**Kick-off: replacement heater core for a family of passenger cars**

Garages and parts wholesalers need a replacement for the heater core, the small coolant-to-air exchanger behind the dashboard. We expect 30,000 a year.

**Fit.** The core slides endways into a plastic case and has nothing to screw to.
- The pocket is 170 mm high and 40 mm front to back. The air opening, centred on the core, is 205 mm wide and 155 mm high.
- Beyond the opening there is 20 mm of room at the blind end, and 100 mm at the pipe end. The case seals its blind end itself; the core must seal the top, bottom and mouth.
- One person must seat it with less than 150 N, and it must not rattle.

**Hoses.** Two hoses of 16 mm bore come down from above at the same end.
- The hose ends lie in the core's middle plane and finish 70 mm above the pocket. They are 40 and 70 mm beyond the opening's edge, all within 3 mm, and lean about 5 degrees back over the case.
- Fitters push a hose on with up to 100 N. This must not bend anything. A firewall plate can steady both pipes once the core is in.

**Duty.**
- At least 5 kW, with 400 kg/h of air, 10 litres a minute of water and glycol, and 80 K between them.
- Coolant reaches 110 C, and the cap holds it to 1.5 bar. Our leak bath tests at 2 bar.
- Ten years' life with inhibited coolant.
- No more than 0.8 kg dry.

**Cost.** Factory cost should stay under 8 euros.

**Our shop.** We make car heat exchangers on lines shared with similar cores. Our fin mill cannot cut louvres, and we have nobody to solder or weld joints by hand.

## Design

**What the case and the hoses demand**

The pocket sets the height, its mouth sets the depth, and the hoses put both connections at one end. Three loads matter: 2 bar inside during the leak test, 100 N along a hose end, and the push that seats the core.

The air can take up 400/3600 x 1005 = 112 W/K. Over 80 K that is 8.9 kW, so 5 kW asks for 56% of the possible exchange. That needs a lot of surface in a thin block.

**Aluminium, joined in one pass**

Copper and brass is the old answer. Even at half the gauges chosen here it would weigh about 0.62 x 3.2 / 2 = 1.0 kg, over the limit, and its metal costs more. Aluminium brazing sheet carries its own filler, so a furnace makes every joint at once without hand work. That serves the 8 euros most.

Plastic tanks crimped over a rubber seal are the other option. A seal seat about 4 mm wide, instead of a 2 mm metal skirt, would take 4 mm from the tubes' depth, or 15% of the fins. The tanks are therefore aluminium too.

The price of brazing is soft metal. Annealed 3003 yields at about 41 MPa, and that sets the gauges.

**Two passes, because both hoses are at one end**

A single pass would need a return pipe beside the block. At 17 mm across it costs three of 24 tubes. Instead a partition divides the tank at the pipe end, and coolant runs out through the lower twelve tubes and back through the upper twelve. It enters low and leaves high, which drives air out.

Each pass has 12 x 22.8 = 273 mm2 of flow area. At 10 litres a minute the coolant moves at 0.6 m/s.

**Filling 170 by 40 mm**

Foam 5 mm thick, squeezed by 30%, leaves 163 mm for the metal. Two 1 mm side plates leave 161 mm, which holds 24 tubes at 6.5 mm pitch and 25 fins 5 mm high.

Front to back, 2.5 mm of squeezed foam on each side leaves 35 mm for the headers. Each side then gives up 1.2 mm of header, 0.05 mm of joint, 2 mm of tank, 0.5 mm of clearance and a 0.7 mm slot collar. A 26 mm tube remains, with 0.05 mm round it for filler.

The headers stand 211 mm apart and the fins are 208 mm long, so they cover the opening.

**Surface without louvres**

The fin is 0.08 mm foil with walls 1 mm apart. The 25 fins and the bare tube between their crests give about 1.6 m2. Plain walls would let slow air build up along 26 mm. So each fin is lanced into five rows, each offset by half a pitch from the last. The brief rules out louvres but doesn't say whether the mill can lance, so the shop has still to confirm that.

Handbook formulas give about 135 W/m2K, against 94 for plain walls. The air side is then 135 x 1.6 = 216 W/K, and the coolant side about 1,400 x 0.27 = 380 W/K. In series they make about 138 W/K, which gives roughly 6 kW. Plain walls would give about 5.3 kW, too close to the target for an estimate.

**Holding 2 bar in soft sheet**

A 0.3 mm tube wall cannot span 25.4 mm alone: 0.2 x 25.4² / (2 x 0.3²) = 717 MPa. Brazed to a fin wall every millimetre, it sees about 1 MPa.

The return tank's crown, taken as a strip clamped at the skirts, sees 0.2 x 29.5² / (2 x 1.5²) = 39 MPa. This ignores the help of its round shoulders. On the same basis 1.2 mm sheet sees 63 MPa, so 1.5 mm it is. The ported tank is 2 mm, because it also carries the pipes.

**Pipes that get pushed**

The pipes are 17 mm outside, which stretches a 16 mm hose by 6%, with a bead 18.5 mm across to retain it. The wall is 1.4 mm.

On the long pipe, 100 N acts 64 mm from the collar's rim. That is 6.4 N·m, or 26 MPa in the pipe. The collar's root is the harder place. It has a 2 mm radius, and I still estimate nearly 70 MPa at one spot on its surface.

A bead outside and a flare inside clinch each pipe to its collar. Two keys hold its angle until it is brazed.

**Making the pieces at 30,000 a year**

- **Tubes** (720,000) are roll-formed from clad strip and seam-welded. They have one section throughout, with inside folds no tighter than the wall. A sacrificial liner protects them from the coolant.
- **Fins** (750,000) are lanced and folded from 3003 foil with 1.5% zinc, which corrodes before the tubes do.
- **Headers and tanks** are drawn from 3003 brazing sheet, which asks for round corners. They are restruck to size, because the filler needs gaps of 0.1 mm or less. One header serves both ends, so one tool makes 60,000.
- **Side plates and partition** are blanked from brazing sheet.
- **Pipes** are annealed 3003 tube, bent on a mandrel. Both use a 22 mm bend radius.
- **Foam** is cut from adhesive-backed sheet with plain outlines.

Sheet, strip, foil, tube and foam are bought as stock. There are no bought components; hoses and clamps belong to the car.

**Order of assembly**

1. Fit both pipes to the ported tank, then flare and key them. Push the partition's tenon through the crown and peen it.
2. Stack a side plate, fins and tubes in turn, and the second side plate.
3. Push on both headers, then both tanks, and stake the header rims into the tanks.
4. Flux and braze in a steel frame that keeps the stack pressed.
5. Leak-test, then stick on two foam strips and wind on the band.

**Check against the brief**

- **Pocket and opening:** met. The metal is 163 mm high and 35 mm deep, and the fins cover 208 x 161 mm.
- **End room:** met. The core reaches 15 mm beyond the opening at the blind end and 88 mm at the pipe end.
- **Hose ends:** met at nominal size, with just over 1 mm to spare, so the pipe tips are gauged on every core. They are 68 and 71 mm above the pocket, 38 and 69 mm beyond the opening, and lean 5 and 4 degrees.
- **Seating push:** to be tested. The foam presses with about 135 N in all; with friction of 0.8 that drags about 110 N.
- **Sealing and rattle:** to be tested in a case.
- **Heat:** about 6 kW by estimate, to be tested. This counts on lanced fins; if the mill can't make them, it needs lancing rolls or the fin must be redesigned before release.
- **2 bar:** to be tested, on every core. The return tank's crown works out at 39 MPa against 41, which is a thin margin.
- **100 N hose push:** missed on an unsteadied core. The long pipe's collar may yield slightly at one spot on the first push. Hoses must be fitted with the firewall plate holding the pipes, and the pipes are not handles. A thicker tank would add mass and cost for a load that occurs only at fitting. So the crown must be strengthened round that collar alone before release, until a sample takes the push without the plate and does not bend. The shape of that strengthening, and the stress it leaves at the root, have still to be worked out: the root is 24.1 mm across and the crown is flat for only 24.5 mm, so a plain ring brazed round it would have no seat at the sides. The model doesn't have this change yet: it still shows the crown without any strengthening round that collar.
- **110 C:** met by specification; the foam and its adhesive are bought for 120 C.
- **Ten years:** to be tested. The liner and the zinc in the fins serve it.
- **Mass:** met, at 0.63 kg.
- **8 euros:** not costed. Single-pass brazing, the common header and plain foam shapes serve it.

design.py (build123d, millimetres) builds the pieces and their assembly, and ends with product, the parts list, where each made piece names the folder of its shop programs. Its other words: bodies: what moves as one, the first standing still; joins: how the copies of a body hold; order: each copy with the way it comes from, and how far; stands: false if it is held, hung or bolted down; mounted: what a wall, door or bench holds; set: formed after fitting; part_of: the larger machine; in_place: wound, tied or threaded where it sits; yearly: how many are made in a year; spec: the ratings, loads, sizes and flows of such a product.

FILE: design.py
"""Two-pass brazed aluminium heater core for a car."""
from math import radians, tan

from build123d import *


# Finned block
SPAN, CORE_D = 211, 26  # between the headers; along the air's way
TUBES, TUBE_PITCH, TUBE_H = 24, 6.5, 1.5
TUBE_WALL, TUBE_R = 0.3, 0.6  # the strip, and the outside radius of its folds
TUBE_OVER = 1  # past its collar, into each tank
FIN_PITCH, FIN_WALLS = 1, 209
FOIL, FIN_ROWS = 0.08, 5
SIDE_T, SIDE_LAP, SIDE_R = 1, 4.5, 1
SIDE_TAB_W, SIDE_TAB_L = 10, 4.5
FIN_H, FIN_ROW = TUBE_PITCH - TUBE_H, CORE_D / FIN_ROWS
FIN_L = (FIN_WALLS - 1) * FIN_PITCH
STACK_H = TUBES * TUBE_PITCH + FIN_H
BLOCK_H = STACK_H + 2 * SIDE_T
SIDE_L = SPAN + 2 * SIDE_LAP
SIDE_TAB_AT = (SPAN - SIDE_T - SIDE_TAB_L) / 2
SLOTS = [(i - (TUBES - 1) / 2) * TUBE_PITCH for i in range(TUBES)]

# Headers and tanks; heights count from the header's face that looks at the fins
HEADER_T, HEADER_W = 1.2, 35
RETURN_T, PORTED_T = 1.5, 2  # soft after brazing, a flat crown needs 1.5 for the pressure and 2 for the pipes
GAP = 0.05  # a side, for the filler
HEADER_H, HEADER_CORNER, HEADER_R = 6, 6.5, 2.4
FERRULE_H, FERRULE_T, FUNNEL_R = 1.5, 0.7, 1  # the collar round each slot, and its lead-in
TANK_TOP, SHOULDER_R, END_SLOPE = 12, 4, 20
RIB_W, RIB_R, RIB_DEPTH, RIB_FLANK = 6.5, 3, 0.8, 45
STAKE_AT, STAKE_Z, STAKE_W, STAKE_DEPTH, STAKE_FLANK = 60, 5, 3, 0.5, 45
COLLAR_H, COLLAR_T, COLLAR_ROOT_R = 2, 1.5, 2
BELL_R = 3  # a collar's mouth inside the tank
KEY_W, KEY_H = 3, 0.6  # two notches in each collar's rim keep its pipe from turning
SLOT_L, SLOT_W, SLOT_R = CORE_D + 2 * GAP, TUBE_H + 2 * GAP, TUBE_R + GAP
TANK_INSET = HEADER_T + GAP
TANK_W, TANK_L = HEADER_W - 2 * TANK_INSET, STACK_H - 2 * TANK_INSET
TANK_CORNER, FOOT_R = HEADER_CORNER - TANK_INSET, HEADER_R - HEADER_T
FERRULE_TOP, COLLAR_TOP = HEADER_T + FERRULE_H, TANK_TOP + COLLAR_H
TUBE_L = SPAN + 2 * (FERRULE_TOP + TUBE_OVER)

# Partition: of the return tank's sheet, with a tenon that is peened over in the ported tank's crown
PARTITION_T, TENON_W, PEEN = RETURN_T, 10, 0.4
PARTITION_W = TANK_W - 2 * (PORTED_T + GAP)
PARTITION_FOOT, PARTITION_TOP, PARTITION_R = HEADER_T + GAP, TANK_TOP - PORTED_T, RIB_R - PORTED_T

# Pipes: beaded spigots for heater hose of 16 mm bore
PIPE_D, BEND_R, TIP_CHAMFER = 17, 22, 0.4
PIPE_WALL = 1.4
BEAD_D, BEAD_R, BEAD_AT = 18.5, 2.5, 5
STOP_D, STOP_H, STOP_R = 20.5, 1.6, 1.2  # the upset bead that sits on the collar
FLARE = 60  # degrees round the collar's mouth
PORTS = INLET_PORT, OUTLET_PORT = -18, 59.5  # both pipes lie in the core's middle plane
INLET = dict(run=41.5, bend=94, rise=150.5)
OUTLET = dict(run=6.5, bend=95, rise=70)
PORT_D = PIPE_D + 2 * GAP
PIPE_ROOT = TANK_TOP - PORTED_T + BELL_R

# Foam, drawn free; a case that is 170 high inside squeezes it by 30%
FOAM_T, BAND_W = 5, 11
BAND_OVER = 1  # how far the band reaches past the header's face
BAND_JOINT = 0.2  # its ends meet at the back
STRIP_L = HEADER_H + SPAN - BAND_OVER
MID = FOAM_T + BLOCK_H / 2

# Ratings
TEST_BAR = 2  # leak test; 1.5 bar in service
HOSE_PUSH = 100  # newtons along a pipe, to push its hose on; the pipes are soft after brazing, and are no handles

CLAD = {"material": "aluminium 3003 brazing sheet", "finish": "aluminium"}
BARE = {"material": "aluminium 3003-H14", "finish": "aluminium"}
SOFT_TUBE = {**BARE, "stock": "drawn tube, annealed 3003-O"}
FOAM = {"material": "foam", "finish": "#3d3b35 foam",  # soft enough for the core to slide into its case by hand
        "stock": "open-cell polyurethane, 8 kPa at 30%, with an acrylic adhesive back, both for 120 C"}


def make_tube():
    # A flat oval with a welded seam; the fins brace its flat walls
    with BuildPart() as tube:
        with BuildSketch(Plane.YZ):
            RectangleRounded(CORE_D, TUBE_H, TUBE_R)
            RectangleRounded(CORE_D - 2 * TUBE_WALL, TUBE_H - 2 * TUBE_WALL, TUBE_R - TUBE_WALL, mode=Mode.SUBTRACT)
        extrude(amount=TUBE_L)
    return tube.part


def fin_row(shift):
    with BuildPart() as row:
        with BuildSketch(Plane.XZ):
            with Locations((-FOIL / 2, 0)):
                Rectangle(FIN_L + FOIL, FIN_H, align=Align.MIN)
            with Locations([(i * FIN_PITCH + shift + FOIL / 2, i % 2 * FOIL) for i in range(-1, FIN_WALLS - 1)]):
                Rectangle(FIN_PITCH - FOIL, FIN_H - FOIL, align=Align.MIN, mode=Mode.SUBTRACT)
        extrude(amount=-FIN_ROW)
    return row.part


def make_fin():
    # Lanced rows, offset in turn, break up the slow air in place of louvres, and the crests are flat
    rows = fin_row(0), fin_row(FIN_PITCH / 2)
    return rows[0].fuse(*[Pos(Y=i * FIN_ROW) * rows[i % 2] for i in range(1, FIN_ROWS)], glue=True)


def make_side_plate():
    with BuildPart() as plate:
        with BuildSketch():
            RectangleRounded(CORE_D, SIDE_L, SIDE_R)
            with Locations((0, -SIDE_TAB_AT), (0, SIDE_TAB_AT)):
                Rectangle(SIDE_TAB_W, SIDE_TAB_L, mode=Mode.SUBTRACT)
        extrude(amount=SIDE_T)
        # A lanced tab at each end stops the header, locates the plate and keeps the outer fin in
        with BuildSketch(Plane.XY.offset(SIDE_T / 2)):
            with GridLocations(0, SPAN - SIDE_T, 1, 2):
                Rectangle(SIDE_TAB_W, SIDE_T)
        extrude(amount=SIDE_TAB_L)
    return plate.part


def dents(width):
    """The four staking dents, in two walls that are this far apart."""
    with BuildPart() as form:
        with BuildSketch(Plane.YZ.offset(width / 2 - STAKE_DEPTH)):
            with Locations((-STAKE_AT, STAKE_Z), (STAKE_AT, STAKE_Z)):
                Rectangle(STAKE_W, TANK_TOP, align=(Align.CENTER, Align.MIN))
        extrude(amount=STAKE_DEPTH + GAP, taper=-STAKE_FLANK)
        mirror(about=Plane.YZ)
    return form.part


def header_form(inset, top):
    """The header's tray as a solid, inset from its outer skin."""
    with BuildPart() as form:
        with BuildSketch(Plane.XY.offset(inset)):
            RectangleRounded(HEADER_W - 2 * inset, STACK_H - 2 * inset, HEADER_CORNER - inset)
        extrude(amount=top - inset)
        fillet(form.edges().group_by(Axis.Z)[0], HEADER_R - inset)
    return form.part


def slots(wall):
    """The outlines of the tube slots, grown by a wall."""
    with BuildSketch() as outlines:
        with Locations([(0, y) for y in SLOTS]):
            RectangleRounded(SLOT_L + 2 * wall, SLOT_W + 2 * wall, SLOT_R + wall)
    return outlines.sketch


def open_header():
    """The header before it is staked: each slot is lanced and drawn into a collar, whose mouth funnels the tube in."""
    with BuildPart() as header:
        add(header_form(0, HEADER_H))
        add(header_form(HEADER_T, HEADER_H), mode=Mode.SUBTRACT)
        extrude(slots(FERRULE_T), FERRULE_TOP)
        extrude(slots(0), FERRULE_TOP, mode=Mode.SUBTRACT)
        fillet(header.faces().sort_by(Axis.Z)[0].inner_wires().edges(), FUNNEL_R)
    return header.part


def make_header():
    # The rim is staked into the tank's dents, and holds the tank down on the floor
    with BuildPart() as header:
        add(open_header())
        add(dents(TANK_W))
        add(dents(HEADER_W), mode=Mode.SUBTRACT)
        split(bisect_by=Plane.XY.offset(HEADER_H), keep=Keep.BOTTOM)
    return header.part


def rib_form(inset):
    """The middle of a tank, where tighter shoulders stand out as a rib whose hollow seats the partition."""
    with BuildPart() as rib:
        with BuildSketch(Plane.XZ):
            with Locations((0, (HEADER_R + TANK_TOP) / 2)):
                RectangleRounded(TANK_W - 2 * inset, TANK_TOP - HEADER_R - 2 * inset, RIB_R - inset)
        extrude(amount=RIB_W / 2 - inset * tan(radians(RIB_FLANK / 2)), both=True)
        for face in rib.faces().filter_by(Plane.XZ):
            chamfer(face.edges(), RIB_DEPTH, RIB_DEPTH / tan(radians(RIB_FLANK)), reference=face)
    return rib.part


def tank_form(inset, foot=HEADER_T):
    """The tank as a solid, inset from its outer skin: straight skirt, sloped ends, round shoulders."""
    knee, top = HEADER_H - inset * tan(radians(END_SLOPE / 2)), TANK_TOP - inset
    with BuildPart() as form:
        for z, shorter in ((knee, 0), (top, (top - knee) * tan(radians(END_SLOPE)))):
            with BuildSketch(Plane.XY.offset(z)):
                RectangleRounded(TANK_W - 2 * inset, TANK_L - 2 * (inset + shorter), TANK_CORNER - inset)
        loft(ruled=True)
        extrude(form.faces().sort_by(Axis.Z)[0], knee - foot)
        fillet(form.edges().group_by(Axis.Z)[-1], SHOULDER_R - inset)
        add(rib_form(inset))
        add(dents(TANK_W - 2 * inset), mode=Mode.SUBTRACT)
    return form.part


def tank(wall):
    with BuildPart() as shell:
        add(tank_form(0))
        # The coined foot leads the skirt into the rim, and stands on the header's floor
        fillet(shell.edges().group_by(Axis.Z)[0], FOOT_R)
        add(tank_form(wall), mode=Mode.SUBTRACT)
    return shell.part


def make_return_tank():
    return tank(RETURN_T)


def collar_form(radius, base, root):
    """The outside or the bore of both port collars, as solids with a rounded root."""
    with BuildPart() as form:
        with BuildSketch(Plane.XZ):
            with Locations((0, base)):
                Rectangle(radius, COLLAR_TOP - base, align=Align.MIN)
                Rectangle(radius + root, root, align=Align.MIN)
            with Locations((radius + root, base + root)):
                Circle(root, mode=Mode.SUBTRACT)
        revolve(axis=Axis.Z)
    return [Pos(Y=y) * form.part for y in PORTS]


def make_ported_tank():
    with BuildPart() as ported:
        add(tank(PORTED_T))
        add(collar_form(PORT_D / 2 + COLLAR_T, TANK_TOP, COLLAR_ROOT_R))
        add(collar_form(PORT_D / 2, TANK_TOP - PORTED_T, BELL_R), mode=Mode.SUBTRACT)
        with Locations((0, 0, COLLAR_TOP)):
            Box(KEY_W, TANK_L, 2 * KEY_H, mode=Mode.SUBTRACT)
        with Locations((0, 0, TANK_TOP)):
            Box(TENON_W + 2 * GAP, PARTITION_T + 2 * GAP, 2 * PORTED_T, mode=Mode.SUBTRACT)
    return ported.part


def open_partition(top):
    """The partition with a straight tenon; it fills the tank's section between the two passes."""
    with BuildPart() as partition:
        with BuildSketch() as outline:
            with Locations((0, PARTITION_FOOT)):
                Rectangle(PARTITION_W, PARTITION_TOP - PARTITION_FOOT, align=(Align.CENTER, Align.MIN))
                fillet(outline.vertices().group_by(Axis.Y)[-1], PARTITION_R)
                Rectangle(TENON_W, top - PARTITION_FOOT, align=(Align.CENTER, Align.MIN))
        extrude(amount=PARTITION_T)
    return partition.part


def make_partition():
    with BuildPart() as partition:
        add(open_partition(TANK_TOP))
        with Locations((0, TANK_TOP + PEEN / 2, PARTITION_T / 2)):
            Box(TENON_W + 2 * PEEN, PEEN, PARTITION_T + 2 * PEEN)
    return partition.part


def pipe_path(run, bend, rise):
    with BuildLine(Plane.YZ) as path:
        Line((0, 0), (0, run))
        elbow = CenterArc((BEND_R, run), BEND_R, 180, -bend)
        PolarLine(elbow @ 1, rise, 90 - bend)
    return path.wire()


def pipe_form(path, inset):
    """The pipe as a solid, inset from its outer skin, with the hose bead."""
    with BuildPart() as form:
        with BuildSketch():
            Circle(PIPE_D / 2 - inset)
        sweep(path=path)
        with Locations(Plane(path @ 1, z_dir=path % 1).offset(-BEAD_AT)):
            Torus(BEAD_D / 2 - BEAD_R, BEAD_R - inset)
    return form.part


def pipe(run, bend, rise):
    path, seat = pipe_path(run, bend, rise), COLLAR_TOP - PIPE_ROOT
    with BuildPart() as part:
        add(pipe_form(path, 0))
        chamfer(part.faces().filter_by(GeomType.PLANE).sort_by(Axis.Y)[-1].edges(), TIP_CHAMFER)
        with BuildSketch(Plane.XZ) as root:
            with Locations((0, seat)):
                Rectangle(STOP_D / 2, STOP_H, align=Align.MIN)
            fillet(root.vertices().group_by(Axis.X)[-1].sort_by(Axis.Y)[-1], STOP_R)
            Rectangle(PORT_D / 2, seat, align=Align.MIN)
        revolve(axis=Axis.Z)
        with Locations((0, 0, seat)):  # the bead is staked into the collar's notches
            Box(KEY_W, PORT_D + 2 * COLLAR_T, 2 * KEY_H)
        add(pipe_form(path, PIPE_WALL), mode=Mode.SUBTRACT)
        with BuildSketch(Plane.XZ):  # the root is expanded and flared, and clinches the collar against the bead
            with BuildLine():
                CenterArc((PORT_D / 2 + BELL_R, 0), BELL_R + (PIPE_WALL + GAP) / 2, 180, FLARE)
            trace(line_width=PIPE_WALL + GAP)
        revolve(axis=Axis.Z)
    return part.part


def make_inlet_pipe():
    return pipe(**INLET)


def make_outlet_pipe():
    return pipe(**OUTLET)


def make_foam_strip():
    # Of even thickness up to the band
    with BuildPart() as strip:
        with BuildSketch():
            Rectangle(CORE_D, STRIP_L)
        extrude(amount=FOAM_T)
    return strip.part


def make_foam_band():
    # Wound on tight: the header's rim sinks a quarter into it, and it sticks to the tank's skirt too
    with BuildPart() as band:
        with BuildSketch():
            RectangleRounded(TANK_W + 2 * FOAM_T, BLOCK_H + 2 * FOAM_T, 2 * FOAM_T)
            RectangleRounded(TANK_W, BLOCK_H, FOAM_T, mode=Mode.SUBTRACT)
            with Locations(((TANK_W + FOAM_T) / 2, 0)):
                Rectangle(FOAM_T, BAND_JOINT, mode=Mode.SUBTRACT)
        extrude(amount=BAND_W)
    return band.part


if __name__ == "__main__":
    right = Plane((SPAN / 2, 0, MID), x_dir=(0, 1, 0), z_dir=(1, 0, 0)).location
    left = Rot(Z=180) * right
    tube, fin, side, header, strip = make_tube(), make_fin(), make_side_plate(), make_header(), make_foam_strip()
    assembly = Compound(children=[
        *[Pos(Z=MID) * Rot(X=turn) * Pos(Z=-BLOCK_H / 2) * Rot(Z=90) * side for turn in (0, 180)],  # Side plate
        *[Pos(-TUBE_L / 2, 0, MID + z) * tube for z in SLOTS],  # Tube
        *[Pos(-FIN_L / 2, -CORE_D / 2, MID - STACK_H / 2 + i * TUBE_PITCH) * fin for i in range(TUBES + 1)],  # Fin
        *[end * header for end in (left, right)],  # Header
        left * make_return_tank(),  # Return tank-1
        right * make_ported_tank(),  # Ported tank-1
        right * Pos(Y=PARTITION_T / 2) * Rot(X=90) * make_partition(),  # Partition-1
        right * Pos(0, INLET_PORT, PIPE_ROOT) * make_inlet_pipe(),  # Inlet pipe-1
        right * Pos(0, OUTLET_PORT, PIPE_ROOT) * make_outlet_pipe(),  # Outlet pipe-1
        *[Pos(-(HEADER_H + BAND_OVER) / 2, 0, z) * Rot(Z=90) * strip for z in (0, FOAM_T + BLOCK_H)],  # Foam strip
        right * Pos(Z=-BAND_OVER) * make_foam_band(),  # Foam band-1
    ])


def mouth(port, run, bend, rise):
    """A point in the product just inside a pipe's tip."""
    point = pipe_path(run, bend, rise - BEAD_AT) @ 1
    return [SPAN / 2 + PIPE_ROOT + point.Z, 0, MID + port + point.Y]


def hose_push(copy, port, run, bend, rise):
    """The load of a hose that is pushed onto a pipe's tip."""
    way = -(pipe_path(run, bend, rise) % 1)
    return {"on": copy, "newtons": HOSE_PUSH, "way": [way.Z, 0, way.Y], "at": mouth(port, run, bend, rise)}


tubes = [f"Tube-{i + 1}" for i in range(TUBES)]
fins = [f"Fin-{i + 1}" for i in range(TUBES + 1)]
stack = ["Side plate-1", *[copy for pair in zip(fins, tubes) for copy in pair], fins[-1], "Side plate-2"]
staked = [
    ("Header-1", "Return tank-1"), ("Header-2", "Ported tank-1"),
    *[(copy, "Ported tank-1") for copy in ("Partition-1", "Inlet pipe-1", "Outlet pipe-1")],
]
brazed = [
    *zip(stack, stack[1:]),
    *[(copy, header) for copy in stack[::2] for header in ("Header-1", "Header-2")],
    *staked, ("Partition-1", "Header-2"),
]

product = {
    "name": "Heater core",
    "yearly": 30000,
    "part_of": "car heater case",
    "stands": False,
    "mounted": ["Foam strip-1", "Foam strip-2"],  # the case also grips the band, and the firewall steadies the pipes
    "pieces": {
        "Tube": {"folder": "tube", **CLAD, "stock": "3003 strip, 4343 filler outside, sacrificial 7072 liner inside"},
        "Fin": {"folder": "fin", **BARE, "stock": "3003 foil with 1.5% of zinc, which protects the tubes"},
        "Side plate": {"folder": "side_plate", **CLAD},
        "Header": {"folder": "header", **CLAD, "set": True},
        "Return tank": {"folder": "return_tank", **CLAD},
        "Ported tank": {"folder": "ported_tank", **CLAD},
        "Partition": {"folder": "partition", **CLAD, "set": True},
        # Only the flares and keys are set after fitting; both beads are truly formed before
        "Inlet pipe": {"folder": "inlet_pipe", **SOFT_TUBE, "set": True},
        "Outlet pipe": {"folder": "outlet_pipe", **SOFT_TUBE, "set": True},
        "Foam strip": {"folder": "foam_strip", **FOAM},
        "Foam band": {"folder": "foam_band", **FOAM},
    },
    "bodies": {"core": []},
    "joins": [
        # The stakes hold the ends together until they are brazed; a steel frame squeezes the stack in the furnace
        *[[*pair, "stake"] for pair in staked],
        *[[*pair, "braze"] for pair in brazed],
        # The glue is the foam's own adhesive back
        ["Foam strip-1", "Side plate-1", "glue"], ["Foam strip-2", "Side plate-2", "glue"],
        *[["Foam band-1", copy, "glue"] for copy in ("Header-2", "Ported tank-1", "Side plate-1", "Side plate-2")],
    ],
    "order": [
        {"group": "ported end", "steps": [
            {"put": ["Ported tank-1"]},
            {"put": ["Outlet pipe-1"], "from": [1, 0, 0], "travel": 10},
            {"put": ["Inlet pipe-1"], "from": [1, 0, 0], "travel": 10},
            {"put": ["Partition-1"], "from": [-1, 0, 0], "travel": 15},
        ]},
        {"group": "brazed core", "steps": [
            {"put": [stack[0]]},
            *[{"put": [copy], "from": [0, 0, 1], "travel": 15} for copy in stack[1:]],
            {"put": ["Header-1"], "from": [-1, 0, 0], "travel": 15},
            {"put": ["Header-2"], "from": [1, 0, 0], "travel": 15},
            {"put": ["Return tank-1"], "from": [-1, 0, 0], "travel": 15},
            {"put": ["@ported end"], "from": [1, 0, 0], "travel": 15},
        ]},
        {"put": ["@brazed core"]},
        {"put": ["Foam strip-1"], "from": [0, 0, -1], "travel": 15},
        {"put": ["Foam strip-2"], "from": [0, 0, 1], "travel": 15},
        {"put": ["Foam band-1"], "in_place": "wound"},
    ],
    "spec": {
        "size": [308, 42.5, 243],
        "grams": 625,
        "flows": [{"of": "water and glycol", "bar": TEST_BAR, "in": mouth(INLET_PORT, **INLET), "out": mouth(OUTLET_PORT, **OUTLET)}],
        "loads": [
            {"in": "Return tank-1", "bar": TEST_BAR}, {"in": "Ported tank-1", "bar": TEST_BAR},
            hose_push("Inlet pipe-1", INLET_PORT, **INLET), hose_push("Outlet pipe-1", OUTLET_PORT, **OUTLET),
        ],
    },
}
